**Kick-off: right-angle gearbox for conveyor and mixer drives**

Builders of small conveyors and mixers want to hang a standard motor beside the machine and not in line with it. We will make them a right-angle gearbox that slips onto the driven shaft. Plan for 4,000 a year.

**Must fit**
- Motor: IEC 90 B5, four-pole, 1,400 rpm. Flange 200 mm, spigot 130 mm, four M10 on 165 mm, shaft 24 x 50 mm with an 8 mm key. It weighs up to 20 kg, with its centre of mass about 150 mm from the flange.
- Driven shaft: 35 mm with a 10 mm key, entering from either side.

**Must do**
- 220 Nm at 38 to 42 rpm, in both directions, for full shifts.
- Carry 5 kN of chain or belt pull at either end of the output.
- At least 85% efficiency at full torque, because customers pay for the power.
- Bolt down from below, from above, by the end or by the output side. It always stands upright.
- Run in dusty, splashed halls at 0 to 40 °C.
- Let a fitter change any shaft seal without resetting the gears.

**Limits, without motor**
- 16 kg, since one person lifts it onto the shaft.
- 410 mm long and 220 mm high above the feet.
- 180 mm along the driven shaft, not counting the motor flange.

**Cost**
Works cost below €380, tooling spread over three years.

**Shop and suppliers**
We have the usual plant of a drive maker: turning, milling, gear cutting, grinding, heat treatment, presses, welding and painting. Regular suppliers provide iron, steel and light-alloy castings, forgings, sintered and moulded parts, sheet work, bar, tube and all catalogue drive components.

The designer's answer:

**What the drive has to carry**

1. **Design loads.** I add about 14% to the brief and size for 250 Nm and 5.7 kN. The ratio must be near 1,400 / 40 = 35. Assuming 92% efficiency, the input torque is 250 / 35.4 / 0.92 = 7.7 Nm. Either direction of rotation must be safe, so every shaft is held axially both ways.

**Getting 35:1 round a corner**

2. **Two toothed stages, no worm.** A single-start worm with a 5° lead and friction of 0.05 reaches tan 5° / tan 7.9° = 63%, far below the 85% asked. I use a helical pair, 13 to 59 teeth, then a bevel pair, 5 to 39. That gives 4.54 x 7.8 = 35.4 and 39.5 rpm.

3. **The bevel pinion runs 26 mm below the output axis.** With crossing axes, the pinion's mean pitch radius would be 53.5 / 7.8 = 6.9 mm. The offset (hypoid) pair allows 10.15 mm. It also settles the height. The helical centres are 38 mm, so the input axis stands 12 mm above the output axis. With the output 88 mm above the feet, the 200 mm motor flange spans 0 to 200 mm. At the same output height, a pinion level with the output would put the flange top at 88 + 38 + 100 = 226 mm, over the limit. The price is more sliding in the teeth.

**Holding an overhung pinion**

4. **Both pinion bearings on one side.** The pinion's axis, 26 mm below the output axis, runs into the 55 mm hollow shaft, so there is no room for an inner bearing. Two 32205 tapered bearings stand back to back in a boss cast inside the housing. Their cups press against a solid 14 mm shoulder. A ground spacer between the cones sets the preload, and a shim behind the pinion head sets its depth.

5. **Cup seats 0.04 mm tight.** Aluminium outgrows steel by about 11 µm per metre per kelvin. Over 52 mm and a 60 K rise that is 0.034 mm, so at nominal sizes the cups stay just tight. At P7's loose end, 0.021 mm, they don't, so the tolerance must be narrowed.

6. **Pinion and shaft in one piece.** The root radius at mid-face is only 7.9 mm, which leaves no useful bore. The steel is case-hardened 20MnCr5, as for all four gears.

**The output line**

7. **Hollow shaft on two 6010 bearings.** Their centres are 112 mm apart. A 5.7 kN pull at the shaft's end, 21 mm outside the nearer bearing, loads it with 5.7 x 133 / 112 = 6.8 kN. The static rating is about 16 kN.

8. **Ring gear keyed and shrunk on.** The key force is 250 Nm / 27.5 mm = 9.1 kN. On 22 mm of straight key standing 4 mm proud, that is 103 MPa with no help from the shrink fit. The key slot lies opposite the bore's keyway; on the same side only 0.7 mm would separate them.

9. **Backlash set from outside.** Each output bearing sits behind a shim and a circlip, with the seal outermost. Seals and shims can be reached without opening the housing.

**A motor end that comes off whole**

10. **The input shaft lives in its own adapter.** It runs in sealed 6008 and 6205 bearings. The adapter, shaft and helical pinion withdraw together, so the input seal is changed without touching the bevel setting. The large bearing is set by the motor's key: the keyway's corners reach 15.8 mm radius. A 35 mm bearing seat would leave 1.7 mm of wall; 40 mm leaves 4.2 mm.

11. **Helical pinion on a 12 mm shank, forced into the shaft.** Bending at the relief, from the side force alone, is 1.2 kN x 11.5 mm / 145 mm³ = 95 MPa. At friction 0.1 the 0.03 mm interference holds about 80 Nm, ten times the need.

**A housing one person can lift**

12. **Aluminium A356-T6.** The four castings weigh about 7 kg. Iron would add more than 10 kg and break the 16 kg limit.

13. **One-piece housing with a large side cover.** A housing split through the shafts would cut across the bearing seats. Instead, a 128 mm bore on the far side admits the 126 mm ring gear and, broadside, the 123 mm pinion shaft.

14. **Cast, not cut from block.** The housing's block alone would weigh about 16 kg, which the cost aim cannot bear. Gravity die casting with sand cores forms the inner boss and the bolt pockets. It asks for 5 mm walls, 1.2° draft and 1.5 mm stock on cut faces.

15. **Mounting.** There are six 11 mm holes below, six above and four in the end, plus four M8 threads round the output on each side. Below and above, two rows lie only 15.5 mm apart, so four bolts are used at a time.

**How each family is made**

- Housing, covers and adapter: gravity die cast, machined, painted.
- Helical gears: turned, hobbed, carburised, seats ground.
- Hypoid pinion: turned, teeth milled, carburised, seats ground. The ring gear starts as a forging, which saves cutting a wide disc from bar.
- Input shaft: 42CrMo4, turned, keyway slotted, seal track hardened, seats ground.
- Hollow shaft and cone spacer: C45, turned from tube and ground.
- Cover gasket: 0.5 mm oil-proof card, die cut.
- Bought: bearings, three lip seals, two O-rings, keys, circlips, shims, supporting ring, locknut, dowels, screws, plugs and breather.

**Order of assembly**

1. Press both cups into the housing.
2. Choose the spacer and depth shim. Pass the pinion with shim, first cone and spacer through the side bore into the boss.
3. Fit the second cone, key, helical wheel and locknut; check the drag.
4. Build the hollow shaft with key, ring gear, supporting ring and far bearing. Insert it and bolt on the output cover with its O-ring.
5. Fit the near bearing, then shims and circlips on both sides. Check backlash and contact, then press in the seals.
6. Fit dowels, gasket and input cover.
7. Build the input unit in the adapter, turn it into mesh and bolt it on.
8. Fit the plugs, add 1.05 litres of oil, and run.

**Check against the brief**

- Speed: met, 39.5 rpm within 38 to 42.
- 220 Nm both ways, full shifts: to be tested. At 250 Nm the keys hold: 103 MPa at the ring and 35 Nm / 11 mm / 35 mm² = 91 MPa at the wheel, while C45 yields at about 300. Shank fatigue, tooth strength and bearing life must be worked out first; flanks, life and heat then need a run.
- 5 kN at either end: static capacity met, as 6.8 kN plus all the ring's 4.7 kN tangential load is 11.5 of 16 kN; life with tooth loads added to be worked out, then tested.
- Efficiency 85%: to be tested. I estimate 92% in the teeth at friction 0.05, before bearings and seals. These may take 7 points at most, and are still to be summed.
- Motor and driven shaft fits: met, but a retaining ring for the driven shaft fits at one end of the bore only; a shaft entering from the other side fits too, but needs a second groove to be held that way. The 20 kg motor puts about 50 Nm on the adapter's foot, or 0.5 kN shared by the two upper bolts.
- Four ways of bolting down: holes met (15); the bolts' hold against the pull isn't shown and needs a sum.
- Seal changes without resetting: met (9, 10).
- Dust, splash and temperature: to be tested. The output seals lack a dust lip and run on unhardened C45; they need type AS and hardened tracks.
- Mass: met, 13.9 of 16 kg.
- Size: met, 367.5 mm long, 200 mm high, and 160 mm along the driven shaft including the breather, within 410, 220 and 180 mm.
- Cost: not costed, so €380 stays open. Casting to shape, catalogue bearings and the forged ring serve it.

**Trade-offs and open points**

- Frame 90 also comes at 1.5 kW. That motor at full load would give about 330 Nm, so it must be limited to 250 Nm by its drive or a slip coupling; the buyer has yet to agree.
- The bearing at the pinion head lasts an estimated 6,400 hours at a constant 250 Nm. The buyer must say whether that is enough; if not, it has to grow.
- Milling the hypoid teeth takes an estimated 145 minutes a set, the largest cost risk. That is 9,700 hours a year, so a faster process must be priced.
- The motor flange is level with the feet and stands 24 mm beyond the top pads and the output side's disc, so whatever the gearbox is bolted to must end short of it.
- The load can drive the gearbox backwards; a machine that must hold needs a brake.

design.py (build123d, millimetres) builds the pieces and their assembly, and ends with product, the parts list, where each made piece names the folder of its shop programs. Its other words: bodies: what moves as one, the first standing still; joins: how the copies of a body hold; joints: a tree, each at 0 in the pose drawn; couples: gears, screws, belts and cables; order: each copy with the way it comes from, and how far; show: about six seconds of the product at work; stands: false if it is held, hung or bolted down; mounted: what a wall, door or bench holds; yearly: how many are made in a year; spec: the ratings, loads, sizes and flows of such a product; lead: screwed in along its way; fills: oil, gas, sand, potting or vacuum in a vessel, not drawn. Part 1 of 2:

FILE: design.py
"""Right-angle gearbox, 35.4:1, 250 Nm: a helical stage, then a hypoid bevel stage on a keyed hollow shaft."""
from functools import cache
from math import acos, asin, atan, atan2, cos, degrees, hypot, pi, radians, sin, tan

from build123d import *


# Castings and fits
WALL, DRAFT, STOCK, BLEND = 5, 1.2, 1.5, 3
K6, SHRINK, SLIP = 0.01, 0.03, 0.04  # on the shaft: bearing and wheel seats, forced fits, spigot
G7, P7 = 0.02, -0.04  # in the bore: for a standard shaft or spigot, for a cup that stays tight in warm aluminium
GASKET_T, SHIM_T, CENTRE_D = 0.5, 0.5, 5
M6_CLEAR, M8_CLEAR, CBORE_D, SCREW_SEAT = 6.6, 9, 10.5, 8
LEAD_ANGLE, BORE_LEAD, SHAFT_LEAD = 30, 1.2, 3.2  # lead-ins for seals and bearings, DIN 3760
EDGE_BREAK = 0.3  # on the cut edges that a hand meets

# Bought rings: bore, outside, width
OUT_BEARING, SOCKET_BEARING, NOSE_BEARING = (50, 80, 16), (40, 68, 15), (25, 52, 15)  # ISO 15: 6010, 6008, 6205
TAPER_BEARING, CONE_W, CUP_W = (25, 52, 19.25), 18, 16  # ISO 355: 32205
OUT_SEAL, IN_SEAL = (50, 80, 8), (24, 40, 7)  # DIN 3760
OUT_SPACER, OUT_SHIM, DEPTH_SHIM = (50.1, 62, 3), (63, 79.9, SHIM_T), (25.05, 35, SHIM_T)  # DIN 988
OUT_CLIP, HUB_CLIP = (69.5, 83.5, 2.5), (58.8, 71, 2.5)  # DIN 472: 80, 68, as they sit in their grooves
SOCKET_CLIP, NOSE_CLIP = (37.5, 46, 1.75), (23.9, 30, 1.2)  # DIN 471: 40, 25
CLIP_PLAY, BORE_CLIP_PLAY = 0.1, 0.15

# Housing: from the middle of the output axis, x toward the motor
HEIGHT, BODY, SIDE, END = 88, 85, 63, 147
CORNER, TOP_PAD_X, END_PAD_Z, MID_PAD_X = 10, -46, 48, (49, 94)
FOOT_D, FOOT_X, FOOT_Y, FOOT_Z, FOOT_T = 11, (-62, 64.5, 80), 49, 64, 10
OCTAGON_X, OCTAGON = 113, ((SIDE, 61), (47, 85.5))
POCKET_Z = (44, HEIGHT - FOOT_T)
POCKETS = ((-39, -77, 16, 16), (41, 103, 15, 24))  # near x, far x, cut corner, floor y
RIB_X, RIB_W, RIB_H, RIBS = 50, 6, 2, ((31, 118), (17.5, 139), (-9, 139), (-22.5, 108))  # z, far x
FACE_Y, FACE_D, LOBE_D, LOBE_W, LOBE_R = 73, 130, 159, (48, 40), 5.5
DISC_Y, DISC_D, FACE_PCD, FACE_TAP = 76, 105, 130, 16
RIM_X, RIM_W, HUB_R, SPOT_R, SPOT_Y, REAR_Y, REAR_X = 126, 14, 47, 9, 49, 37, 82  # inner walls
PLUG_D, PLUG_PITCH, PLUG_L, PLUG_SEAT_D = 12, 1.5, 12, 20  # DIN 908 ports
PLUG_X, PLUG_Y, LEVEL_Z, VENT_Z, DRAIN_Z = 117, SIDE - WALL + PLUG_L, -5, 47, -74.5
DRILL_PAST = 3  # drilled depth beyond a thread or a reamed seat

# Output line: stations from the mid-plane toward the rear
SHAFT_END, BORE_D, BORE_KEY = 77, 35.03, (10, 3.3)  # keyed hub 35, DIN 6885; top of G7, as the ring gear closes it by 0.01
BORE_GROOVE = (37, 66, 67.6)  # DIN 472 35, for the disc that retains the machine's shaft
SEAT_Y = 64
BEARING_Y, OUT_CLIP_Y, TRACK_Y = SEAT_Y - OUT_BEARING[2], SEAT_Y + SHIM_T, SEAT_Y + 1
RING_BORE, RING_HUB_D, RING_HUB_Y, RING_BACK_Y = 55, 76, (13.5, BEARING_Y - OUT_SPACER[2]), 24
RING_KEY, RING_KEY_Y, RING_KEY_DEEP, RING_KEYWAY, RING_KEY_TURN = (16, 10, 40), 23.5, 6, (16, 4.3), 90  # DIN 6885
# Bearing, backlash shim, circlip and seal enter each side from outside; the seal ends flush with the disc
OUT_SEAT = (OUT_BEARING[1], BEARING_Y - 2, DISC_Y)
OUT_GROOVE = (OUT_CLIP[1], OUT_CLIP_Y - BORE_CLIP_PLAY, OUT_CLIP_Y + OUT_CLIP[2])
JOURNAL, TRACK = OUT_BEARING[0] + K6, OUT_SEAL[0] - 0.1  # the bearings pass clear over the h11 seal tracks
RING_SEAT_END = RING_HUB_Y[1] - 0.5
HOLLOW_STEPS = [(TRACK, -SHAFT_END, -TRACK_Y), (JOURNAL, -TRACK_Y, -BEARING_Y), (55, -BEARING_Y, 9), (61, 9, RING_HUB_Y[0]),
                (RING_BORE + SHRINK, RING_HUB_Y[0], RING_SEAT_END), (JOURNAL, RING_SEAT_END, TRACK_Y), (TRACK, TRACK_Y, SHAFT_END)]
HOLLOW_GROOVES = [(49.5, -BEARING_Y - 2, -BEARING_Y), (54.5, RING_HUB_Y[0], RING_HUB_Y[0] + 1.2)]  # grinding reliefs

# Output cover on the far side: its bore admits the hypoid pinion and the ring gear
COVER_BORE, EAR_SEAT_D, EAR_W, COVER_CHANNEL = 128, 161, (48, 48), (45, 57, 67)
COVER_SPIGOT, EAR_Y = COVER_BORE - 0.06, FACE_Y - FACE_TAP
COVER_NECK_D, COVER_LAND_Y, O_RING, O_GROOVE = 120, (42, 51), (124, 2), (124.9, 45, 47.7)
EAR_PCD, EAR_ANGLE, M6_TAP = 143, 12, 14
EAR_HOLES = [(EAR_PCD / 2 * cos(radians(a + s)), EAR_PCD / 2 * sin(radians(a + s)))
             for a in range(0, 360, 90) for s in (-EAR_ANGLE, EAR_ANGLE)]

# Helical stage
MODULE, HELIX, PRESSURE, BACKLASH, CENTRES = 1, 18, 20, 0.07, 38
PINION_TEETH, PINION_SHIFT, PINION_W, SHANK_D, SHANK_L = 13, 0.5, 20, 12, 22
TOP_ADDENDUM = 1.4  # the pinion's tips are cut back to this, to keep a tough core under the case
PINION_CROWN, PINION_TAPER = 0.004, 0.015  # flanks crowned, and eased toward the shank against bending; too small to draw
SHANK_RELIEF = (0.8, 0.3, 2.5)  # DIN 509 E: radius, depth, width
WHEEL_TEETH, WHEEL_SHIFT, WHEEL_W, WHEEL_L, WHEEL_BORE, WHEEL_HUB_D = 59, -0.35, 18, 23, 22, 34
WHEEL_KEY, WHEEL_KEY_DEEP, WHEEL_KEYWAY = (6, 6, 20), 3.5, (6, 2.8)  # DIN 6885

# Hypoid stage: the pinion's section is given at MEAN_X, and grows and twists along its axis
INPUT_Z = 12
OFFSET = CENTRES - INPUT_Z
HYPOID_TEETH, RING_TEETH, RING_R = 5, 39, (44, 63)
MEAN_X, ROOT_R, FOOT_R, PITCH_R, TIP_R = 46, 7.9, 8.7, 10.15, 13.2
BASE_R = {-1: 8.7, 1: 7.2}  # the offset asks for unequal pressure angles on the two flanks
CONE_ANGLE, SPIRAL, TOOTH_ANGLE, TIP_CLEAR, RING_BACKLASH = 7.4, 52, 45, 0.45, 0.11
RING_CROWN = 0.03  # each flank falls away by this at toe and heel
HEAD_X, FLANK_SHARE, ROOT_ARC = (31, 60), 0.94, 0.8
RING_FACE_Y = (7.95, 10.55)  # tooth tops at toe and heel
RING_RECESS = [(RING_R[0], RING_FACE_Y[0]), (RING_R[0], RING_HUB_Y[0])]
RING_BACK = [(RING_R[1], RING_BACK_Y - 1), (RING_R[1] - 1, RING_BACK_Y)]
RING_HUB = [(RING_HUB_D / 2 + 3, RING_BACK_Y), (RING_HUB_D / 2, RING_BACK_Y + 3), (RING_HUB_D / 2, RING_HUB_Y[1] - 1),
            (RING_HUB_D / 2 - 1, RING_HUB_Y[1])]

# Pinion shaft line: stations from the output axis
BOSS_R, BOSS_X, BOSS_SHOULDER_D, NECK_BLEND = 32, (68, 119), 44, 1
CUP_X = (86.5, 100.5)  # the cups are pressed in from both ends, against a solid shoulder
CONE_X = (CUP_X[0] - TAPER_BEARING[2], CUP_X[1] + TAPER_BEARING[2])
NUT_X, NUT_THREAD, NUT_PITCH = CONE_X[1] + WHEEL_L, 20, 1
DEPTH_SHIM_X, WHEEL_KEY_X = CONE_X[0] - SHIM_T, CONE_X[1] + WHEEL_L / 2 - 0.5
HYPOID_STEPS = [(18.2, HEAD_X[1], 63), (32, 63, DEPTH_SHIM_X), (TAPER_BEARING[0] + K6, DEPTH_SHIM_X, CONE_X[1] - 1),
                (WHEEL_BORE + K6, CONE_X[1] - 1, NUT_X - 0.5), (NUT_THREAD, NUT_X - 0.5, NUT_X + 11)]
HYPOID_GROOVES = [(24.5, DEPTH_SHIM_X, DEPTH_SHIM_X + 2), (18.4, NUT_X - 0.5, NUT_X + 1.5)]
CUP_SEAT_D, CUP_WAY_D = TAPER_BEARING[1] + P7, 55
BOSS_SEATS = [(CUP_SEAT_D, BOSS_X[0], CUP_X[0]), (BOSS_SHOULDER_D, *CUP_X), (CUP_SEAT_D, CUP_X[1], BOSS_X[1])]
CONE_SPACER = (25.1, 31, CONE_X[1] - CONE_X[0] - 2 * CONE_W)  # sets the preload: ground in steps of 0.02, and chosen on the bench

# Input cover: from its joint face, level with the output axis
PLATE_T, COVER_T, STEP_OCTAGON, HOLLOW_R, COVER_FLOOR = 10, 30, ((SIDE, 42), (52, 61)), 56, 7
COVER_HOLES = [(s * y, z) for y, z in ((36, 78.5), (55, INPUT_Z + 35), (55, INPUT_Z - 35), (36, -78.5)) for s in (-1, 1)]
DOWELS, DOWEL = [(-18, 78.5), (18, -78.5)], (6, 16)
DOWEL_SLOT = 7  # the cover's lower seat is a slot toward the upper dowel, which alone sets the gears' centres
BOLT_GRID, BOLT_TAP = (82, 102), 18

# Motor adapter and input shaft: depths below the motor face
ADAPTER_L, FOOT_PLATE_T = 102, 9
MOTOR_X = END + GASKET_T + COVER_T + ADAPTER_L
FLANGE_D, FLANGE_T, RECESS_D, RECESS_DEEP, MOTOR_PCD, MOTOR_TAP = 200, 11, 130 + G7, 4, 165, 15  # IEC 90 B5
SOCKET_D, SOCKET_KEY, SOCKET_Z, CHIP_ROOM = 24 + G7, (8, 3.3), (4, 57), (32, 52, 57)  # IEC 90 shaft 24 x 50, DIN 6885
STEP_R, STEP_Z, BELL_R, BEAD_R, BEAD_Z, DISH_Z, NECK_R = 78, 13.5, 72, (48, 67), 41.5, 34, 31.5
BELL_LUG, FLANGE_LUG = (63, 28, 76, 14, 36), (83, 24, 98, 13, 18)  # r, width, r, width, depth
MOTOR_BOSS_D, MOTOR_BOSS_Z = 17, 19
FIN_T, TOP_FIN, SIDE_FIN = 5, (65, 47), (46, 46)  # reach at the bead and at the foot plate
NOSE_D, NOSE_Z, BELL_HUB_R, BELL_HUB_Z = 64, 124, 40, 7
NOSE_RING, NOSE_GROOVE = (60, 2), (60.9, 105, 107.7)  # O-ring
SOCKET_BEARING_Z, NOSE_BEARING_Z, IN_SEAL_Z = 14, 97, NOSE_Z - IN_SEAL[2]  # the seal enters from the nose
COLLAR_Z, NOSE_CLIP_Z = SOCKET_BEARING_Z + SOCKET_BEARING[2], NOSE_BEARING_Z + NOSE_BEARING[2]

# Seats in the adapter, and the input shaft's steps and circlip grooves
INPUT_END, IN_TRACK_Z, SHANK_MOUTH = 135.5, IN_SEAL_Z - 1, 13.5
ADAPTER_SEATS = [(SOCKET_BEARING[1], BELL_HUB_Z, COLLAR_Z), (53, COLLAR_Z, NOSE_BEARING_Z - 2),
                 (NOSE_BEARING[1], NOSE_BEARING_Z - 2, NOSE_CLIP_Z + 2), (35, NOSE_CLIP_Z + 2, IN_SEAL_Z), (IN_SEAL[1], IN_SEAL_Z, NOSE_Z)]
HUB_GROOVE = (HUB_CLIP[1], SOCKET_BEARING_Z - HUB_CLIP[2], SOCKET_BEARING_Z + CLIP_PLAY)
INPUT_STEPS = [(SOCKET_BEARING[0] + K6, SOCKET_Z[0], COLLAR_Z), (45, COLLAR_Z, 34), (40, 34, 62), (31, 62, NOSE_BEARING_Z),
               (NOSE_BEARING[0] + K6, NOSE_BEARING_Z, IN_TRACK_Z), (IN_SEAL[0], IN_TRACK_Z, INPUT_END)]
INPUT_GROOVES = [(SOCKET_CLIP[0], SOCKET_BEARING_Z - SOCKET_CLIP[2], SOCKET_BEARING_Z + CLIP_PLAY),
                 (NOSE_CLIP[0], NOSE_CLIP_Z - CLIP_PLAY, NOSE_CLIP_Z + NOSE_CLIP[2])]

UP = (Align.CENTER, Align.CENTER, Align.MIN)
REAR = Plane((0, 0, 0), x_dir=(1, 0, 0), z_dir=(0, 1, 0))


# ---- Shared features
def contour(steps, edge=0.5, bore=False, leads=()):
    """(r, z) along steps of (diameter, from, to), with a chamfer on each edge that stands out, and lead-ins at the ends 0 or -1."""
    way, points = -1 if bore else 1, []
    for i, (d, z0, z1) in enumerate(steps):
        a, b = (min(edge, max(way * (d - steps[k][0]) / 2, 0)) if 0 <= k < len(steps) else edge for k in (i - 1, i + 1))
        points += [(d / 2 - way * a, z0), (d / 2, z0 + a), (d / 2, z1 - b), (d / 2 - way * b, z1)]
    for end in leads:
        inward, lead = -1 if end else 1, BORE_LEAD if bore else SHAFT_LEAD
        r, z = steps[end][0] / 2, points[end][1]
        points[end], points[end + inward] = (r - way * lead * tan(radians(LEAD_ANGLE)), z), (r, z + inward * lead)
    return list(dict.fromkeys(points))


def turned(points):
    """The solid between a contour and the Z axis."""
    with BuildPart() as body:
        with BuildSketch(Plane.XZ):
            Polygon((0, points[0][1]), *points, (0, points[-1][1]), align=None)
        revolve(axis=Axis.Z)
    return body.part


def ring(bore, outside, width, z=0, edge=0):
    with BuildPart() as body:
        with BuildSketch(Plane.XY.offset(z)):
            Circle(outside / 2)
            Circle(bore / 2, mode=Mode.SUBTRACT)
        extrude(amount=width)
        if edge:
            chamfer(body.edges().filter_by(GeomType.CIRCLE), edge)
    return body.part


def stepped_shaft(steps, grooves, leads=()):
    with BuildPart() as shaft:
        add(turned(contour(steps, leads=leads)))
        for d, z0, z1 in grooves:
            add(ring(d, d + 4, z1 - z0, z0), mode=Mode.SUBTRACT)
    return shaft.part


def blind_hole(d, core, depth):
    """A tapped or reamed hole down from z = 0, with its drilled run-on."""
    return turned([(core / 2, -depth - DRILL_PAST), (core / 2, -depth), (d / 2, -depth), (d / 2, 0)])


def lead_in(d):
    """The chamfer for a seal, down from a bore's mouth on z = 0."""
    return turned([(d / 2, -BORE_LEAD), (d / 2 + BORE_LEAD * tan(radians(LEAD_ANGLE)), 0)])


def centre_hole(d):
    return Solid.make_cone(d / 2, 0, d / 2 / tan(radians(30)), Plane.YX)


def keyway(bore, size, z0, z1):
    """A hub's keyway, on the +X side."""
    with BuildPart() as slot:
        with Locations((0, 0, z0)):
            Box(bore / 2 + size[1], size[0], z1 - z0, align=(Align.MIN, Align.CENTER, Align.MIN))
    return slot.part


def make_key(width, height, length):
    """DIN 6885 A, along Z, its floor on x = 0."""
    with BuildPart() as key:
        with BuildSketch(Plane.YZ):
            SlotOverall(length, width, rotation=90)
        extrude(amount=height)
    return key.part


def octagon(corners, inset=0):
    (a, b), (c, d) = corners
    with BuildSketch() as shape:
        Polygon((a, b), (c, d), (-c, d), (-a, b), (-a, -b), (-c, -d), (c, -d), (a, -b), align=None)
        if inset:
            offset(amount=-inset)
            fillet(shape.vertices(), 2 * BLEND)
    return shape.sketch


def oil_window(inset):
    """The opening in the motor end, with a gutter from the sump floor to the drain"""
    with BuildSketch() as shape:
        add(octagon(OCTAGON, inset))
        with Locations((0, DRAIN_Z + RIM_W / 2)):
            SlotCenterToCenter(RIM_W, PLUG_D + 0.5, rotation=90)
    return shape.sketch


def output_seat():
    with BuildPart() as seat:
        add(turned(contour([OUT_SEAT], 0, bore=True, leads=[-1])))
        add(turned(contour([OUT_GROOVE], 0)))
    return seat.part


def lobed_face(d, widths):
    with BuildSketch() as shape:
        Rectangle(2 * LOBE_D, widths[0])
        Rectangle(widths[1], 2 * LOBE_D)
        Circle(LOBE_D / 2, mode=Mode.INTERSECT)
        Circle(d / 2)
        fillet([v for v in shape.vertices() if abs(v.Y) > 1], LOBE_R)
    return shape.sketch


# ---- Housing
def reliefs(grow=0):
    """The bolt pockets of the near side; grown by a wall, they are what bulges inside."""
    low, high = POCKET_Z[0], POCKET_Z[1] + 3 * grow
    with BuildPart() as cuts:
        for near, far, corner, floor in POCKETS:
            way, far = (1, far) if far > 0 else (-1, far - 3 * grow)
            with BuildSketch(Plane.XZ.offset(SIDE)) as mouth:
                Polygon((near, high), (near, low + corner), (near + way * corner, low), (far, low), (far, high), align=None)
                fillet(mouth.vertices(), BLEND + 1)  # rounded corners
                if grow:
                    offset(amount=grow)
            extrude(amount=SIDE - floor + grow, dir=(0, 1, 0), taper=DRAFT)
            fillet(cuts.edges(Select.LAST).group_by(Axis.Y)[-1], 2 + grow)
        mirror(about=Plane.XY)
    return cuts.part


def cut_corners(grow=0):
    (y0, z0), (y1, z1) = OCTAGON
    with BuildPart() as cuts:
        with BuildSketch(Plane.YZ.rotated((0, 0, -DRAFT)).offset(OCTAGON_X + 1 - grow)):
            Polygon((y1 - 2 * y0, 2 * z0 - z1), (y0 - 2 * y1, 2 * z1 - z0), (y1 - 2 * y0, 2 * z1 - z0), align=None)
            if grow:
                offset(amount=grow)
        extrude(amount=END, dir=(1, 0, 0))
        mirror(about=Plane.XY)
    return cuts.part


def pinion_boss():
    return Pos(0, 0, -OFFSET) * (Plane.YZ * turned([(BOSS_R, x) for x in BOSS_X]))


@cache
def housing_skin():
    """The outside of the raw casting, drafted from the mid-plane, with stock on pads and faces."""
    pad, cut = HEIGHT + STOCK, HEIGHT - CORNER - STOCK
    with BuildPart() as skin:
        with BuildSketch(Plane.XZ):
            Polygon((END + STOCK, 0), (END + STOCK, BODY), (MID_PAD_X[1], BODY), (MID_PAD_X[1], pad), (MID_PAD_X[0], pad),
                    (MID_PAD_X[0], BODY), (TOP_PAD_X, BODY), (TOP_PAD_X, pad), (-cut, pad), (-pad, cut), (-pad, END_PAD_Z),
                    (-BODY, END_PAD_Z), (-BODY, 0), align=None)
            mirror(about=Plane.XZ)
        extrude(amount=SIDE)
        draft(skin.faces() - skin.faces().filter_by(Axis.Y), Plane.XZ.offset(SIDE), DRAFT)
        add([reliefs(), cut_corners()], mode=Mode.SUBTRACT)
        add(pinion_boss())
        mirror(about=Plane.XZ)
        with BuildSketch(Plane.XZ.offset(SIDE)):
            add(lobed_face(FACE_D, LOBE_W))
        extrude(amount=FACE_Y + STOCK - SIDE, taper=DRAFT)
        fillet(skin.edges(Select.LAST).group_by(Axis.Y)[-1], BLEND)
        with BuildSketch(Plane.XZ.offset(FACE_Y)):
            Circle(DISC_D / 2 + STOCK)
        extrude(amount=DISC_Y + STOCK - FACE_Y, taper=DRAFT)
        for plane, way in ((Plane.XZ, 1), (REAR, -1)):
            with BuildSketch(plane.offset(SIDE)):
                for z, far in RIBS:
                    with Locations((RIB_X, way * z)):
                        Rectangle(far - RIB_X, RIB_W, align=(Align.MIN, Align.CENTER))
            extrude(amount=RIB_H, taper=45)
        with BuildSketch(REAR.offset(SIDE)):  # plug bosses
            with Locations((PLUG_X, -LEVEL_Z), (PLUG_X, -VENT_Z)):
                Circle(PLUG_SEAT_D / 2)
        extrude(amount=PLUG_Y + STOCK - SIDE, taper=DRAFT)
    return skin.part


def room_half(side):
    inner = BODY - WALL + 1
    with BuildPart() as room:
        with BuildSketch(Plane.XZ):
            with Locations((-inner, 0)):
                RectangleRounded(inner + RIM_X + 1, 2 * inner, 2 * BLEND, align=(Align.MIN, Align.CENTER))
        extrude(amount=side, taper=DRAFT)
        add(reliefs(WALL), mode=Mode.SUBTRACT)
        add(cut_corners(WALL + 1), mode=Mode.SUBTRACT)
        fillet(room.edges().group_by(Axis.Y)[0], BLEND)
    return room.part


@cache
def housing_room():
    # The oil room with its three cored openings
    side = SIDE - WALL
    near = room_half(side)
    with BuildPart() as room:
        add(near)
        split(bisect_by=Plane.YZ.offset(REAR_X))
        add(room_half(REAR_Y))  # the wall is thick round the cover's bore
        mirror(about=Plane.XZ, mode=Mode.REPLACE)
        add(near)
        with BuildSketch(Plane.XZ.offset(side)) as bays:  # cored behind the lobed face
            Circle(FACE_D / 2 - WALL)
            Circle(HUB_R + 1, mode=Mode.SUBTRACT)
            with PolarLocations(0, 2, angular_range=180):
                Rectangle(FACE_D, 2 * SPOT_R + 2, mode=Mode.SUBTRACT)
            fillet(bays.vertices(), BLEND + 1)
        extrude(amount=FACE_Y - SIDE - 1, taper=DRAFT)
        fillet(room.edges().group_by(Axis.Y)[0], BLEND)
        with BuildSketch(Plane.XZ.offset(side)):  # bearing hub
            Circle(HUB_R)
        extrude(amount=OUT_SEAT[1] - side, taper=DRAFT, mode=Mode.SUBTRACT)
        with BuildSketch(Plane.XZ.offset(side)):  # bosses behind the face's threads
            SlotOverall(FACE_PCD + 2 * SPOT_R, 2 * SPOT_R)
            SlotOverall(FACE_PCD + 2 * SPOT_R, 2 * SPOT_R, rotation=90)
        extrude(amount=SPOT_Y - side, taper=DRAFT, mode=Mode.SUBTRACT)
        add(Plane.XZ * turned([(OUT_SEAT[0] / 2 - STOCK, y) for y in (OUT_SEAT[1] - 1, HEIGHT)]))
        add(REAR * turned([(COVER_BORE / 2 - STOCK, y) for y in (REAR_Y - 1, HEIGHT)]))
        with BuildSketch(Plane.YZ.offset(RIM_X - WALL)):
            add(oil_window(RIM_W))
        extrude(amount=END - RIM_X + 5 * WALL)
        add(pinion_boss(), mode=Mode.SUBTRACT)
        with Locations(Plane.YZ.shift_origin((0, 0, -OFFSET))):
            add(turned(contour([(CUP_WAY_D, 0, BOSS_X[0]), (CUP_SEAT_D - 2 * STOCK, *BOSS_X)], 0)))
            add(ring(BOSS_SHOULDER_D - 2 * STOCK, CUP_SEAT_D, CUP_X[1] - CUP_X[0] + 2 * STOCK, CUP_X[0] - STOCK), mode=Mode.SUBTRACT)
    return room.part


def make_housing():
    with BuildPart() as housing:
        add(housing_skin())
        add(housing_room(), mode=Mode.SUBTRACT)
        with Locations((-HEIGHT, -DISC_Y, 0)):  # pads, joint face, disc and plug seats
            Box(HEIGHT + END, DISC_Y + PLUG_Y, 2 * HEIGHT, align=(Align.MIN, Align.MIN, Align.CENTER), mode=Mode.INTERSECT)
        with Locations(Plane.XZ):
            add(ring(DISC_D, 2 * LOBE_D, WALL, FACE_Y), mode=Mode.SUBTRACT)
            add(output_seat(), mode=Mode.SUBTRACT)
        with Locations(Plane.XZ.offset(FACE_Y)), PolarLocations(FACE_PCD / 2, 4):
            add(blind_hole(8, 6.8, FACE_TAP), mode=Mode.SUBTRACT)
        with Locations(*[(x, s * FOOT_Y, t * HEIGHT) for x in FOOT_X for s in (-1, 1) for t in (-1, 1)]):
            Cylinder(FOOT_D / 2, 3 * FOOT_T, mode=Mode.SUBTRACT)
        with Locations(Plane.YZ.offset(-HEIGHT)), GridLocations(2 * FOOT_Y, 2 * FOOT_Z, 2, 2):
            Cylinder(FOOT_D / 2, 3 * FOOT_T, mode=Mode.SUBTRACT)
        # the far side and the motor end
        add(REAR * turned(contour([(COVER_BORE, REAR_Y - 1, EAR_Y), (EAR_SEAT_D, EAR_Y, FACE_Y)], 0)), mode=Mode.SUBTRACT)
        with Locations(REAR.offset(EAR_Y)), Locations(*EAR_HOLES):
            add(blind_hole(6, 5, M6_TAP), mode=Mode.SUBTRACT)
        add(REAR.offset(EAR_Y) * lead_in(COVER_BORE), mode=Mode.SUBTRACT)
        with Locations(REAR.offset(SIDE)), Locations((PLUG_X, -LEVEL_Z), (PLUG_X, -VENT_Z)):
            Cylinder(PLUG_D / 2, 3 * WALL, mode=Mode.SUBTRACT)
        with Locations(Plane.YZ.shift_origin((0, 0, -OFFSET))):
            add(turned(contour(BOSS_SEATS, 0, bore=True, leads=[0, -1])), mode=Mode.SUBTRACT)
        with Locations(Plane.YZ.offset(END)):
            with Locations(*COVER_HOLES):
                add(blind_hole(6, 5, M6_TAP), mode=Mode.SUBTRACT)
            with Locations(*DOWELS):
                add(blind_hole(DOWEL[0], DOWEL[0] - 0.2, DOWEL[1] / 2), mode=Mode.SUBTRACT)
    return housing.part


# ---- Covers and adapter
def output_cover_casting():
    land, hub, seat = COVER_LAND_Y[0] - STOCK, OUT_SEAT[1], OUT_SEAT[0] / 2 - STOCK
    inner, outer, floor = COVER_CHANNEL
    with BuildPart() as cover:
        with BuildSketch(Plane.XY.offset(EAR_Y - STOCK)):
            add(lobed_face(COVER_BORE + 4, EAR_W))
        extrude(amount=FACE_Y - EAR_Y + 2 * STOCK, taper=DRAFT)
        add(turned([(COVER_BORE / 2 + 1.1, land), (COVER_BORE / 2 + STOCK, EAR_Y - STOCK), (DISC_D / 2 + 2, EAR_Y - STOCK), (DISC_D / 2 + STOCK, DISC_Y + STOCK)]))
        add(turned([(inner + 3, land), (inner + 3, hub), (seat, hub), (seat - 0.7, DISC_Y + STOCK)]), mode=Mode.SUBTRACT)
        with BuildSketch(Plane.XZ) as channel:  # cored between hub and spigot
            Polygon((inner, land), (outer, land), (outer - 2, floor), (inner + 2, floor), align=None)
            fillet(channel.vertices().group_by(Axis.Y)[-1], BLEND)
        revolve(axis=Axis.Z, mode=Mode.SUBTRACT)
    return cover.part


def make_output_cover():
    # It repeats the lobed face and disc of the near side
    with BuildPart() as cover:
        add(output_cover_casting())
        add(turned([*contour([(COVER_SPIGOT, *COVER_LAND_Y)])[:-2], (COVER_SPIGOT / 2, COVER_LAND_Y[1]),
                    *contour([(COVER_NECK_D, COVER_LAND_Y[1], EAR_Y), (2 * LOBE_D, EAR_Y, FACE_Y), (DISC_D, FACE_Y, DISC_Y)], 0)]), mode=Mode.INTERSECT)
        add(ring(O_GROOVE[0], FACE_D, O_GROOVE[2] - O_GROOVE[1], O_GROOVE[1]), mode=Mode.SUBTRACT)
        add(output_seat(), mode=Mode.SUBTRACT)
        with Locations((0, 0, FACE_Y)):
            with PolarLocations(FACE_PCD / 2, 4):
                Hole(8 / 2, FACE_TAP)
            with Locations(*EAR_HOLES):
                CounterBoreHole(M6_CLEAR / 2, CBORE_D / 2, FACE_TAP - SCREW_SEAT)
    return cover.part


def input_cover_casting():
    with BuildPart() as cover:
        with BuildSketch(Plane.XY.offset(-STOCK)):
            add(octagon(OCTAGON))
        extrude(amount=PLATE_T + STOCK, taper=DRAFT)
        with BuildSketch(Plane((0, INPUT_Z, -STOCK))):  # flush with the plate's sides
            add(octagon(STEP_OCTAGON))
        extrude(amount=COVER_T + 2 * STOCK, taper=DRAFT)
        with BuildSketch(Plane((0, DRAIN_Z, PLATE_T))):  # drain boss
            Circle(PLUG_SEAT_D / 2)
        extrude(amount=PLUG_L + STOCK - PLATE_T, taper=DRAFT)
        floor, bore = COVER_T - COVER_FLOOR, NOSE_D / 2 - STOCK
        with BuildSketch(Plane.XZ.offset(-INPUT_Z)) as hollow:
            Polygon((0, -STOCK), (HOLLOW_R + 1, -STOCK), (HOLLOW_R, floor), (bore, floor), (bore - 0.5, COVER_T + STOCK), (0, COVER_T + STOCK), align=None)
            fillet(hollow.vertices().sort_by(Axis.X)[-2], 2 * BLEND)
        revolve(axis=Axis((0, INPUT_Z, 0), (0, 0, 1)), mode=Mode.SUBTRACT)
    return cover.part


def dowel_slot():
    (x0, y0), (x1, y1) = DOWELS
    with BuildSketch() as slot:
        with Locations((x1, y1)):
            SlotOverall(DOWEL_SLOT, DOWEL[0] + G7, rotation=degrees(atan2(y0 - y1, x0 - x1)))
    return slot.face()


def make_input_cover():
    with BuildPart() as cover:
        add(input_cover_casting())
        Box(FLANGE_D, FLANGE_D, COVER_T, align=UP, mode=Mode.INTERSECT)
        with Locations((0, INPUT_Z, COVER_T)):
            Hole(NOSE_D / 2)
            add(lead_in(NOSE_D), mode=Mode.SUBTRACT)
            with GridLocations(*BOLT_GRID, 2, 2):
                add(blind_hole(8, 6.8, BOLT_TAP), mode=Mode.SUBTRACT)
        with Locations((0, 0, COVER_T)):
            with Locations(*COVER_HOLES):
                CounterBoreHole(M6_CLEAR / 2, CBORE_D / 2, COVER_T - SCREW_SEAT)
            with Locations(*DOWELS):
                Hole(DOWEL[0] / 2)
            with Locations((0, DRAIN_Z)):
                CounterBoreHole(PLUG_D / 2, PLUG_SEAT_D / 2, COVER_T - PLUG_L)
        extrude(dowel_slot(), amount=DOWEL[1] / 2, mode=Mode.SUBTRACT)
    return cover.part


def adapter_casting():
    rim, foot, (bead_in, bead_out) = FLANGE_D / 2 + STOCK, ADAPTER_L - FOOT_PLATE_T, BEAD_R
    mouth, floor, hub_z = RECESS_D / 2 - 3, DISH_Z - WALL - 1, BELL_HUB_Z - STOCK
    seat, neck, lip = (ADAPTER_SEATS[k][0] / 2 - STOCK for k in (0, 1, -2))
    with BuildPart() as adapter:
        with BuildSketch(Plane.XZ) as section:
            with BuildLine():
                Polyline((bead_in, BEAD_Z), (bead_in - 0.5, DISH_Z), (NECK_R, DISH_Z), (NECK_R, foot + 1), (NOSE_D / 2 + 2, foot + 1),
                         (NOSE_D / 2 + STOCK, NOSE_Z + STOCK), (lip - 0.5, NOSE_Z + STOCK), (lip, NOSE_CLIP_Z), (neck - STOCK, NOSE_CLIP_Z),
                         (neck, COLLAR_Z - STOCK), (seat - 0.5, COLLAR_Z - STOCK), (seat, hub_z), (BELL_HUB_R, hub_z), (BELL_HUB_R + 1, floor),
                         (bead_in + WALL, floor), (bead_in + WALL + 1, BEAD_Z + 4), (bead_out - WALL - 1, BEAD_Z + 4), (mouth + 1, -STOCK),
                         (rim + 0.5, -STOCK), (rim, FLANGE_T), (STEP_R, FLANGE_T), (STEP_R - 1, STEP_Z), (BELL_R, STEP_Z), (bead_out, BEAD_Z))
                SagittaArc((bead_in, BEAD_Z), (bead_out, BEAD_Z), (bead_out - bead_in) / 2 - 0.5)
            make_face()
            fillet([v for v in section.vertices() if round(v.Y, 1) in (DISH_Z, floor, BEAD_Z + 4)], BLEND)
        revolve(axis=Axis.Z)
        with BuildSketch(Plane.XY.offset(foot)):
            add(octagon(STEP_OCTAGON))
        extrude(amount=FOOT_PLATE_T + STOCK, taper=DRAFT)
        add(turned([(neck, COLLAR_Z - STOCK), (neck - STOCK, NOSE_CLIP_Z)]), mode=Mode.SUBTRACT)
        for r0, w0, r1, w1, depth in (BELL_LUG, FLANGE_LUG):
            with BuildSketch(Plane.XY.offset(FLANGE_T)):
                with PolarLocations(0, 4):
                    Polygon((r0, -w0 / 2), (r1, -w1 / 2), (r1, w1 / 2), (r0, w0 / 2), align=None)
            extrude(amount=depth - FLANGE_T, taper=DRAFT)
        with BuildSketch(Plane.XY.offset(FLANGE_T)):
            with PolarLocations(MOTOR_PCD / 2, 4, 45):
                Circle(MOTOR_BOSS_D / 2)
        extrude(amount=MOTOR_BOSS_Z - FLANGE_T, taper=DRAFT)
        for plane, (at_bead, at_foot) in ((Plane.YZ, TOP_FIN), (Plane.XZ, SIDE_FIN)):
            with BuildSketch(plane):
                Polygon((NECK_R - 1, DISH_Z - 1), (bead_in + 2, DISH_Z - 1), (bead_in + 2, BEAD_Z + WALL), (at_bead, BEAD_Z + WALL),
                        (at_foot, foot), (NECK_R - 1, foot), align=None)
                mirror(about=Plane.YZ)
            extrude(amount=FIN_T / 2, both=True)
        for z in (FLANGE_T, foot):
            face = adapter.faces().filter_by_position(Axis.Z, z - 0.01, z + 0.01).sort_by(SortBy.AREA)[-1]
            fillet(face.inner_wires().edges(), BLEND / 2)
    return adapter.part


def make_motor_adapter():
    with BuildPart() as adapter:
        add(adapter_casting())
        add(turned(contour([(FLANGE_D, 0, ADAPTER_L), (NOSE_D - SLIP, ADAPTER_L, NOSE_Z)])), mode=Mode.INTERSECT)
        Cylinder(RECESS_D / 2, RECESS_DEEP, align=UP, mode=Mode.SUBTRACT)
        Cylinder(BELL_HUB_R + 2, BELL_HUB_Z, align=UP, mode=Mode.SUBTRACT)
        add(turned(contour(ADAPTER_SEATS, bore=True, leads=[-1])), mode=Mode.SUBTRACT)
        add(turned(contour([HUB_GROOVE], 0)), mode=Mode.SUBTRACT)
        add(ring(NOSE_GROOVE[0], NOSE_D + 1, NOSE_GROOVE[2] - NOSE_GROOVE[1], NOSE_GROOVE[1]), mode=Mode.SUBTRACT)
        with PolarLocations(MOTOR_PCD / 2, 4, 45):
            add(blind_hole(10, 8.5, MOTOR_TAP), rotation=(180, 0, 0), mode=Mode.SUBTRACT)
        with Locations((0, 0, ADAPTER_L)), GridLocations(*BOLT_GRID, 2, 2):
            Hole(M8_CLEAR / 2, FOOT_PLATE_T)
    return adapter.part


def make_cover_gasket():
    with BuildPart() as gasket:
        with BuildSketch():
            add(octagon(OCTAGON))
            add(oil_window(RIM_W + 1), mode=Mode.SUBTRACT)
            with Locations(*COVER_HOLES, *DOWELS):
                Circle(M6_CLEAR / 2, mode=Mode.SUBTRACT)
        extrude(amount=GASKET_T)
    return gasket.part


# ---- Gears
def involute(base, r):
    angle = acos(min(base / r, 1))
    return tan(angle) - angle


def gear_section(teeth, root, foot, tip, flank):
    """Flanks from foot to tip, and round roots. One tooth points along +X, its sides at the angles flank(side, r)."""
    def at(r, angle):
        return r * cos(angle), r * sin(angle)

    radii, pitch = [foot + (tip - foot) * (k / 6) ** 1.5 for k in range(7)], 2 * pi / teeth
    with BuildSketch() as section:
        with BuildLine():
            for middle in (k * pitch for k in range(teeth)):
                rise, fall = ([at(r, middle + flank(s, r)) for r in radii] for s in (-1, 1))
                Spline(*rise)
                ThreePointArc(rise[-1], at(tip, middle), fall[-1])
                Spline(*fall)
                ThreePointArc(fall[0], at(root, middle + pitch / 2), at(foot, middle + pitch + flank(-1, foot)))
        make_face()
    return section.face()


def pitch_radius(teeth):
    return MODULE * teeth / 2 / cos(radians(HELIX))


def tip_diameter(teeth, shift):
    return 2 * (pitch_radius(teeth) + MODULE * min(1 + shift, TOP_ADDENDUM))


def helical_teeth(teeth, shift, width, hand):
    r, pressure = pitch_radius(teeth), atan(tan(radians(PRESSURE)) / cos(radians(HELIX)))
    base, root = r * cos(pressure), r + MODULE * (shift - 1.25)
    half = (pi / 2 + 2 * shift * tan(radians(PRESSURE)) - BACKLASH / MODULE) / teeth + involute(base, r)
    section = gear_section(teeth, root, root + 0.25 * MODULE, tip_diameter(teeth, shift) / 2, lambda side, r: side * (half - involute(base, r)))
    return Solid.extrude_linear_with_rotation(section, (0, 0, 0), (0, 0, width), hand * helix_turn(teeth, width))


def helix_turn(teeth, length):
    return degrees(length * tan(radians(HELIX)) / pitch_radius(teeth))


def make_helical_pinion():
    """Right hand; its shank is forced into the input shaft, and meets the teeth in a rounded relief."""
    blend, deep, wide = SHANK_RELIEF
    with BuildPart() as pinion:
        with Locations(Pos(0, 0, -1) * Rot(0, 0, helix_turn(PINION_TEETH, -1))):
            add(helical_teeth(PINION_TEETH, PINION_SHIFT, PINION_W + 1, 1))
        add(turned(contour([(SHANK_D + SHRINK, -SHANK_L, 0)])))
        with BuildSketch(Plane.XZ):
            with Locations((SHANK_D / 2 - deep, 0)):
                RectangleRounded(SHANK_D, wide, blend, align=(Align.MIN, Align.MAX))
        revolve(axis=Axis.Z, mode=Mode.SUBTRACT)
    return pinion.part


def make_helical_wheel():
    with BuildPart() as wheel:
        add(helical_teeth(WHEEL_TEETH, WHEEL_SHIFT, WHEEL_W, -1))
        with BuildSketch():
            Circle(WHEEL_HUB_D / 2)
        extrude(amount=WHEEL_W - WHEEL_L)
        add(turned(contour([(WHEEL_BORE, WHEEL_W - WHEEL_L, WHEEL_W + 1)], bore=True)), mode=Mode.SUBTRACT)
        add(keyway(WHEEL_BORE, WHEEL_KEYWAY, WHEEL_W - WHEEL_L, WHEEL_W), mode=Mode.SUBTRACT)
    return wheel.part


def growth(x):
    return 1 + (x - MEAN_X) * tan(radians(CONE_ANGLE)) / PITCH_R


def twist(x):
    return (MEAN_X - x) * tan(radians(SPIRAL)) / PITCH_R


def hypoid_flank(side, r):
    return side * (radians(TOOTH_ANGLE / 2) + involute(BASE_R[side], PITCH_R) - involute(BASE_R[side], r))


def make_hypoid_pinion():
    """Left hand; z = 0 is where it crosses the output axis."""
    neck, heel, collar = HYPOID_STEPS[0]
    section = gear_section(HYPOID_TEETH, ROOT_R, FOOT_R, TIP_R, hypoid_flank)
    stations = [HEAD_X[0] + (HEAD_X[1] - HEAD_X[0]) * k / 24 for k in range(25)]
    sections = [Pos(0, 0, x) * Rot(0, 0, degrees(twist(x))) * section.scale(growth(x)) for x in stations]
    with BuildPart() as pinion:
        loft(sections)
        add(stepped_shaft([(neck, heel - 1, collar), *HYPOID_STEPS[1:]], HYPOID_GROOVES))
        fillet(pinion.edges().filter_by_position(Axis.Z, collar - 0.1, collar + 0.1).sort_by(SortBy.LENGTH).filter_by(GeomType.CIRCLE)[0], NECK_BLEND)
        with Locations((WHEEL_BORE / 2 - WHEEL_KEY_DEEP, 0, WHEEL_KEY_X)):
            add(make_key(*WHEEL_KEY), mode=Mode.SUBTRACT)
        with Locations(Pos(0, 0, HYPOID_STEPS[-1][2]), Pos(0, 0, HEAD_X[0]) * Rot(180, 0, 0)):
            add(centre_hole(CENTRE_D), mode=Mode.SUBTRACT)
    return pinion.part


def swept(r, y):
    """The angles between which one pinion tooth, with clearance, backlash and crowning, sweeps the ring's circle of radius r at station y."""
    angles = []
    for k in range(-600, 600):
        angle = asin(OFFSET / r) + k / 1500
        x, across = r * cos(angle), OFFSET - r * sin(angle)
        reach = hypot(y, across) / growth(x)
        if reach <= TIP_R + TIP_CLEAR:
            angles += [angle + (atan2(across, y) - twist(x) - hypoid_flank(s, reach)) * HYPOID_TEETH / RING_TEETH for s in (-1, 1)]
    ease = RING_BACKLASH / 2 + RING_CROWN * ((2 * r - sum(RING_R)) / (RING_R[1] - RING_R[0])) ** 2
    return min(angles) - ease / r, max(angles) + ease / r


def gap_foot(r):
    """Where the ring's flanks give way to its round root."""
    path = [asin(OFFSET / r) - k / 1000 for k in range(100)]
    return FLANK_SHARE * max((((TIP_R + TIP_CLEAR) * growth(r * cos(a))) ** 2 - (OFFSET - r * sin(a)) ** 2) ** 0.5 for a in path)


def gap_section(r):
    foot = gap_foot(r)
    middle = sum(swept(r, foot)) / 2
    levels = [foot * (1 - k / 20) for k in range(8)]
    with BuildSketch(Plane.YZ.rotated((0, 0, degrees(middle))).offset(r)) as gap:
        with BuildLine():
            left, right = (Spline(*[(r * tan(swept(r / cos(swept(r, y)[side] - middle), y)[side] - middle), y) for y in levels]) for side in (0, 1))
            SagittaArc(left @ 0, right @ 0, ROOT_ARC)
            Line(left @ 1, right @ 1)
        make_face()
    return gap.sketch.face()


def ring_gap():
    """One tooth gap of the ring gear, conjugate to the pinion."""
    sections = [gap_section(RING_R[0] - 3 + (RING_R[1] - RING_R[0] + 6) * k / 5) for k in range(6)]
    with BuildPart() as gap:
        loft(sections)
    return gap.part


def make_ring_gear():
    """z = 0 is the pinion's axis."""
    gap = ring_gap()
    with BuildPart() as gear:
        add(turned([*RING_RECESS[::-1], (RING_R[1], RING_FACE_Y[1]), *RING_BACK, *RING_HUB]))
        add(turned(contour([(RING_BORE, *RING_HUB_Y)], bore=True)), mode=Mode.SUBTRACT)
        add(keyway(RING_BORE, RING_KEYWAY, *RING_HUB_Y), mode=Mode.SUBTRACT)
        with PolarLocations(0, RING_TEETH, -RING_KEY_TURN):
            add(gap, mode=Mode.SUBTRACT)
    return gear.part


# ---- Shafts and spacer
def make_hollow_shaft():
    with BuildPart() as shaft:
        add(stepped_shaft(HOLLOW_STEPS, HOLLOW_GROOVES, leads=[0, -1]))
        add(turned(contour([(BORE_D, -SHAFT_END, SHAFT_END)], bore=True)), mode=Mode.SUBTRACT)
        add(turned(contour([BORE_GROOVE], 0)), mode=Mode.SUBTRACT)
        add(keyway(BORE_D, BORE_KEY, -SHAFT_END, SHAFT_END), mode=Mode.SUBTRACT)
        with Locations((RING_KEY_DEEP - RING_BORE / 2, 0, RING_KEY_Y)):
            add(make_key(*RING_KEY), rotation=(0, 0, 180), mode=Mode.SUBTRACT)
    return shaft.part


def make_input_shaft():
    with BuildPart() as shaft:
        add(stepped_shaft(INPUT_STEPS, INPUT_GROOVES, leads=[-1]))
        add(turned(contour([(SOCKET_D, *SOCKET_Z)], bore=True)), mode=Mode.SUBTRACT)
        add(turned(contour([CHIP_ROOM], 0)), mode=Mode.SUBTRACT)
        add(keyway(SOCKET_D, SOCKET_KEY, SOCKET_Z[0], CHIP_ROOM[1]), mode=Mode.SUBTRACT)
        with Locations((0, 0, INPUT_END)):
            add(blind_hole(SHANK_D, SHANK_D - 0.2, SHANK_L + 1), mode=Mode.SUBTRACT)
            add(centre_hole(SHANK_MOUTH), mode=Mode.SUBTRACT)
    return shaft.part


def make_cone_spacer():
    return ring(*CONE_SPACER)


# ---- Bought parts
def make_ball_bearing(bore, outside, width):
    """Inner ring, outer ring."""
    race, track, ball = bore + 0.32 * (outside - bore), (bore + outside) / 4, 0.15 * (outside - bore)
    with BuildPart() as inner:
        add(ring(bore, race, width, edge=0.6))
        with Locations((0, 0, width / 2)):
            Torus(track, ball + 0.02, mode=Mode.SUBTRACT)
    with BuildPart() as outer:  # balls and cage are drawn with the outer ring
        add(ring(outside + bore - race, outside, width, edge=0.6))
        add(ring(race + 0.2, outside - 2, width - 1, 0.5))
        with Locations((0, 0, width / 2)):
            Torus(track, ball)
    return inner.part, outer.part


def make_taper_bearing():
    """Cone with its rollers, cup; the cone's back face is on z = 0."""
    bore, outside, width = TAPER_BEARING
    with BuildPart() as cone:
        add(turned([(18, 0), (18, 2), (22, 2), (22.9, width - CUP_W), (20, CONE_W - 0.5), (17, CONE_W - 0.5), (17, CONE_W)]))
        add(turned(contour([(bore, 0, CONE_W)], 1, bore=True)), mode=Mode.SUBTRACT)
    with BuildPart() as cup:
        add(turned(contour([(outside, width - CUP_W, width)])))
        add(turned([(22.95, width - CUP_W), (19.7, width)]), mode=Mode.SUBTRACT)
    return cone.part, cup.part


def make_seal(bore, outside, width):
    """Its open side, on z = 0, faces the oil; lip and jacket are drawn into what they press on."""
    r, rim = bore / 2, outside / 2 + 0.1  # no garter spring or dust lip
    with BuildPart() as seal:
        with BuildSketch(Plane.XZ):
            Polygon((rim, 0), (rim, width), (r + 0.5, width), (r + 1, 4), (r - 0.3, 2), (r + 1, 1), (r + 3, 1), (r + 3, width - 2),
                    (rim - 2, width - 2), (rim - 2, 0), align=None)
        revolve(axis=Axis.Z)
    return seal.part


def make_circlip(bore, outside, width):
    # Its eyes are left off
    with BuildPart() as clip:
        add(ring(bore, outside, width))
        Box(outside, bore / 6, width, align=(Align.MIN, Align.CENTER, Align.MIN), mode=Mode.SUBTRACT)
    return clip.part


def make_socket_screw(d, length, head_d, head_h, key):
    with BuildPart() as screw:
        add(turned(contour([(d, -length, 0), (head_d, 0, head_h)], 0.4)))
        with BuildSketch(Plane.XY.offset(head_h)):
            RegularPolygon(key / 2, 6, major_radius=False)
        extrude(amount=-0.55 * d, mode=Mode.SUBTRACT)
    return screw.part


def make_hex_screw(d, length, flats, head_h, cap=0):
    with BuildPart() as screw:
        add(turned(contour([(d, -length, head_h + cap)])))
        with BuildSketch():
            RegularPolygon(flats / 2, 6, major_radius=False)
        extrude(amount=head_h)
    return screw.part


def make_locknut():
    with BuildPart() as nut:
        add(ring(NUT_THREAD, 32, 9.6, edge=0.5))
        with PolarLocations(16, 4):
            Box(4, 4, 9.6, align=UP, mode=Mode.SUBTRACT)
    return nut.part


if __name__ == "__main__":
    centre = Pos(0, 0, HEIGHT)
    flip = Rot(180, 0, 0)

    def output(y=0):
        return centre * REAR.offset(y).location

    def middle(x=0):
        return Pos(0, 0, HEIGHT - OFFSET) * Plane.YZ.offset(x).location

    def joint(x):
        return centre * Plane.YZ.offset(END + x).location

    def motor(depth=0):
        return Plane((MOTOR_X - depth, 0, HEIGHT + INPUT_Z), x_dir=(0, -1, 0), z_dir=(-1, 0, 0)).location

    # At the wheel's front face, a pinion gap meets the wheel tooth that has rolled to the line of centres.
    wheel_x = NUT_X - WHEEL_W
    mesh = -90 - 90 * WHEEL_TEETH / PINION_TEETH + 180 / PINION_TEETH - helix_turn(PINION_TEETH, MOTOR_X - INPUT_END - wheel_x)
    out_inner, out_outer = make_ball_bearing(*OUT_BEARING)
    socket_inner, socket_outer = make_ball_bearing(*SOCKET_BEARING)
    nose_inner, nose_outer = make_ball_bearing(*NOSE_BEARING)
    cone, cup = make_taper_bearing()
    out_seal, out_shim, out_clip = make_seal(*OUT_SEAL), ring(*OUT_SHIM), make_circlip(*OUT_CLIP)
    cover_screw = make_socket_screw(6, 20, 10, 6, 5)
    plug = make_socket_screw(PLUG_D, PLUG_L, 17, 3, 6)
    sides, tapers = (output() * flip, output()), (middle(CONE_X[0]), middle(CONE_X[1]) * flip)
    assembly = Compound(children=[
        centre * make_housing(),  # Housing-1
        output() * make_output_cover(),  # Output cover-1
        joint(0) * make_cover_gasket(),  # Cover gasket-1
        joint(GASKET_T) * make_input_cover(),  # Input cover-1
        motor() * make_motor_adapter(),  # Motor adapter-1
        motor() * Rot(0, 0, 90) * make_input_shaft(),  # Input shaft-1
        motor(INPUT_END) * Rot(0, 0, mesh) * make_helical_pinion(),  # Helical pinion-1
        motor(SOCKET_BEARING_Z) * socket_inner,  # Socket bearing inner-1
        motor(SOCKET_BEARING_Z) * socket_outer,  # Socket bearing outer-1
        motor(NOSE_BEARING_Z) * nose_inner,  # Nose bearing inner-1
        motor(NOSE_BEARING_Z) * nose_outer,  # Nose bearing outer-1
        motor(SOCKET_BEARING_Z) * flip * make_circlip(*SOCKET_CLIP),  # Socket circlip-1
        motor(SOCKET_BEARING_Z) * flip * make_circlip(*HUB_CLIP),  # Hub circlip-1
        motor(NOSE_CLIP_Z) * make_circlip(*NOSE_CLIP),  # Nose circlip-1
        motor(NOSE_Z) * flip * make_seal(*IN_SEAL),  # Input seal-1
        middle() * make_hypoid_pinion(),  # Hypoid pinion-1
        *[place * cone for place in tapers],  # Taper bearing cone
        *[place * cup for place in tapers],  # Taper bearing cup
        middle(CONE_X[0] + CONE_W) * make_cone_spacer(),  # Cone spacer-1
        middle(DEPTH_SHIM_X) * ring(*DEPTH_SHIM),  # Pinion shim-1
        middle(WHEEL_KEY_X) * Pos(WHEEL_BORE / 2 - WHEEL_KEY_DEEP, 0) * make_key(*WHEEL_KEY),  # Wheel key-1
        middle(wheel_x) * make_helical_wheel(),  # Helical wheel-1
        middle(NUT_X) * make_locknut(),  # Locknut-1
        output() * Rot(0, 0, RING_KEY_TURN - 180) * make_hollow_shaft(),  # Hollow shaft-1
        output() * Rot(0, 0, RING_KEY_TURN) * make_ring_gear(),  # Ring gear-1
        output(RING_KEY_Y) * Rot(0, 0, RING_KEY_TURN) * Pos(RING_BORE / 2 - RING_KEY_DEEP, 0) * make_key(*RING_KEY),  # Ring key-1
        output(RING_HUB_Y[1]) * ring(*OUT_SPACER),  # Output spacer-1
        *[side * Pos(0, 0, BEARING_Y) * out_inner for side in sides],  # Output bearing inner
        *[side * Pos(0, 0, BEARING_Y) * out_outer for side in sides],  # Output bearing outer
        *[side * Pos(0, 0, SEAT_Y) * out_shim for side in sides],  # Output shim
        *[side * Pos(0, 0, OUT_CLIP_Y) * out_clip for side in sides],  # Output circlip
        *[side * Pos(0, 0, DISC_Y - OUT_SEAL[2]) * out_seal for side in sides],  # Output seal
        output(sum(O_GROOVE[1:]) / 2) * Torus(sum(O_RING) / 2, O_RING[1] / 2),  # O-ring-1
        motor(sum(NOSE_GROOVE[1:]) / 2) * Torus(sum(NOSE_RING) / 2, NOSE_RING[1] / 2),  # Adapter O-ring-1
        *[output(EAR_Y + SCREW_SEAT) * Pos(*at) * cover_screw for at in EAR_HOLES],  # Output cover screw
        *[joint(GASKET_T + SCREW_SEAT) * Pos(*at) * cover_screw for at in COVER_HOLES],  # Input cover screw
        *[joint(-DOWEL[1] / 2) * Pos(*at) * turned(contour([(DOWEL[0], 0, DOWEL[1])])) for at in DOWELS],  # Dowel
        *[motor(ADAPTER_L - FOOT_PLATE_T) * at * flip * make_hex_screw(8, 25, 13, 5.3) for at in GridLocations(*BOLT_GRID, 2, 2)],  # Adapter bolt
        output(PLUG_Y) * Pos(PLUG_X, -LEVEL_Z) * plug,  # Oil plug-1
        joint(GASKET_T + PLUG_L) * Pos(0, DRAIN_Z) * plug,  # Oil plug-2
        output(PLUG_Y) * Pos(PLUG_X, -VENT_Z) * make_hex_screw(PLUG_D, PLUG_L, 17, 6, cap=7),  # Breather-1
    ])


def made(name, material, finish):
    return {name: {"folder": name.lower().replace(" ", "_"), "material": material, "finish": finish}}


def put(way, travel, *copies):
    return {"put": [c if c[-1].isdigit() or c[0] == "@" else c + "-1" for c in copies], "from": way, "travel": travel}


ALLOY, GEAR_STEEL, GREY = "aluminium A356", "case-hardening steel 20MnCr5", "#8c8c8e paint"  # the alloy is A356-T6
STEEL, NITRILE = {"material": "steel C45", "finish": "steel"}, {"material": "rubber NBR", "finish": "black rubber"}
RACE = {"material": "bearing steel 100Cr6", "finish": "steel"}
CLIP = {"material": "spring steel", "finish": "blackened steel", "flexible": True}
SHIM = {"material": "steel DC01", "finish": "steel"}  # hard-rolled; each is a pack chosen at assembly
PLATED = {"material": "free-cutting steel 11SMnPb30", "finish": "zinc steel"}
PLUG = {**PLATED, "threads": [{"male": True, "d": PLUG_D, "pitch": PLUG_PITCH, "from": [0, 0, 0], "to": [0, 0, -PLUG_L]}]}
MOTOR_SIDE, GEAR_SIDE, BACK, FRONT = [1, 0, 0], [-1, 0, 0], [0, 1, 0], [0, -1, 0]
product = {
    "name": "Right-angle helical-bevel gearbox",
    "yearly": 4000,
    "pieces": {
        **made("Housing", ALLOY, GREY), **made("Output cover", ALLOY, GREY),
        **made("Input cover", ALLOY, GREY), **made("Motor adapter", ALLOY, GREY),
        **made("Cover gasket", "card", "light grey card"),  # oil-proof fibre
        **made("Helical pinion", GEAR_STEEL, "steel"), **made("Helical wheel", GEAR_STEEL, "steel"),
        **made("Hypoid pinion", GEAR_STEEL, "steel"), **made("Ring gear", GEAR_STEEL, "steel"),
        **made("Input shaft", "alloy steel 42CrMo4", "steel"), **made("Hollow shaft", **STEEL),
        **made("Cone spacer", **STEEL),
        **{f"Output bearing {part}": {"bought": "BEARING 6010"} for part in ("inner", "outer")},
        **{f"{name} bearing {part}": {"bought": f"sealed ball bearing {number}-2RS", **RACE}
           for name, number in (("Socket", 6008), ("Nose", 6205)) for part in ("inner", "outer")},
        **{f"Taper bearing {part}": {"bought": "tapered roller bearing 32205", **RACE} for part in ("cone", "cup")},
        "Input seal": {"bought": "shaft seal DIN 3760 AS 24x40x7", **NITRILE},
        "Output seal": {"bought": "shaft seal DIN 3760 A 50x80x8", **NITRILE, "finish": "#808082 plastic"},
        "O-ring": {"bought": "ORING 124x2", **NITRILE},
        "Adapter O-ring": {"bought": "ORING 60x2", **NITRILE},
        "Socket circlip": {"bought": "circlip DIN 471 40x1.75", **CLIP},
        "Nose circlip": {"bought": "circlip DIN 471 25x1.2", **CLIP},
        "Hub circlip": {"bought": "circlip DIN 472 68x2.5", **CLIP},
        "Output circlip": {"bought": "circlip DIN 472 80x2.5", **CLIP},
        "Output spacer": {"bought": "supporting ring DIN 988 S 50x62x3", **STEEL},
        "Pinion shim": {"bought": "shim ring DIN 988 25x35x0.5", **SHIM},
        "Output shim": {"bought": "shim ring DIN 988 63x80x0.5", **SHIM},
        "Wheel key": {"bought": "parallel key DIN 6885 A 6x6x20", **STEEL},
        "Ring key": {"bought": "parallel key DIN 6885 A 16x10x40", **STEEL},
        "Locknut": {"bought": "self-locking slotted nut M20x1", **PLATED,
                    "threads": [{"male": False, "d": NUT_THREAD, "pitch": NUT_PITCH, "from": [0, 0, 0], "to": [0, 0, 9.6]}]},
        # Screws and bolts are class 8.8 with a locking patch
        "Output cover screw": {"bought": "ISO4762 M6x20"},
        "Input cover screw": {"bought": "ISO4762 M6x20"},
        "Adapter bolt": {"bought": "ISO4017 M8x25"},
        "Dowel": {"bought": "ISO2338 6x16"},
        # The sealing rings lie in the heads and are left off
        "Oil plug": {"bought": "screw plug M12x1.5 with sealing ring", **PLUG},
        "Breather": {"bought": "breather valve M12x1.5 with sealing ring", **PLUG},
    },
    "bodies": {
        "frame": ["Housing-1"],
        "input": ["Input shaft-1", "Helical pinion-1", "Socket bearing inner-1", "Nose bearing inner-1", "Socket circlip-1", "Nose circlip-1"],
        "middle": ["Hypoid pinion-1", "Taper bearing cone-1", "Taper bearing cone-2", "Cone spacer-1",
                   "Pinion shim-1", "Wheel key-1", "Helical wheel-1", "Locknut-1"],
        "output": ["Hollow shaft-1", "Ring gear-1", "Ring key-1", "Output spacer-1", "Output bearing inner-1", "Output bearing inner-2"],
    },
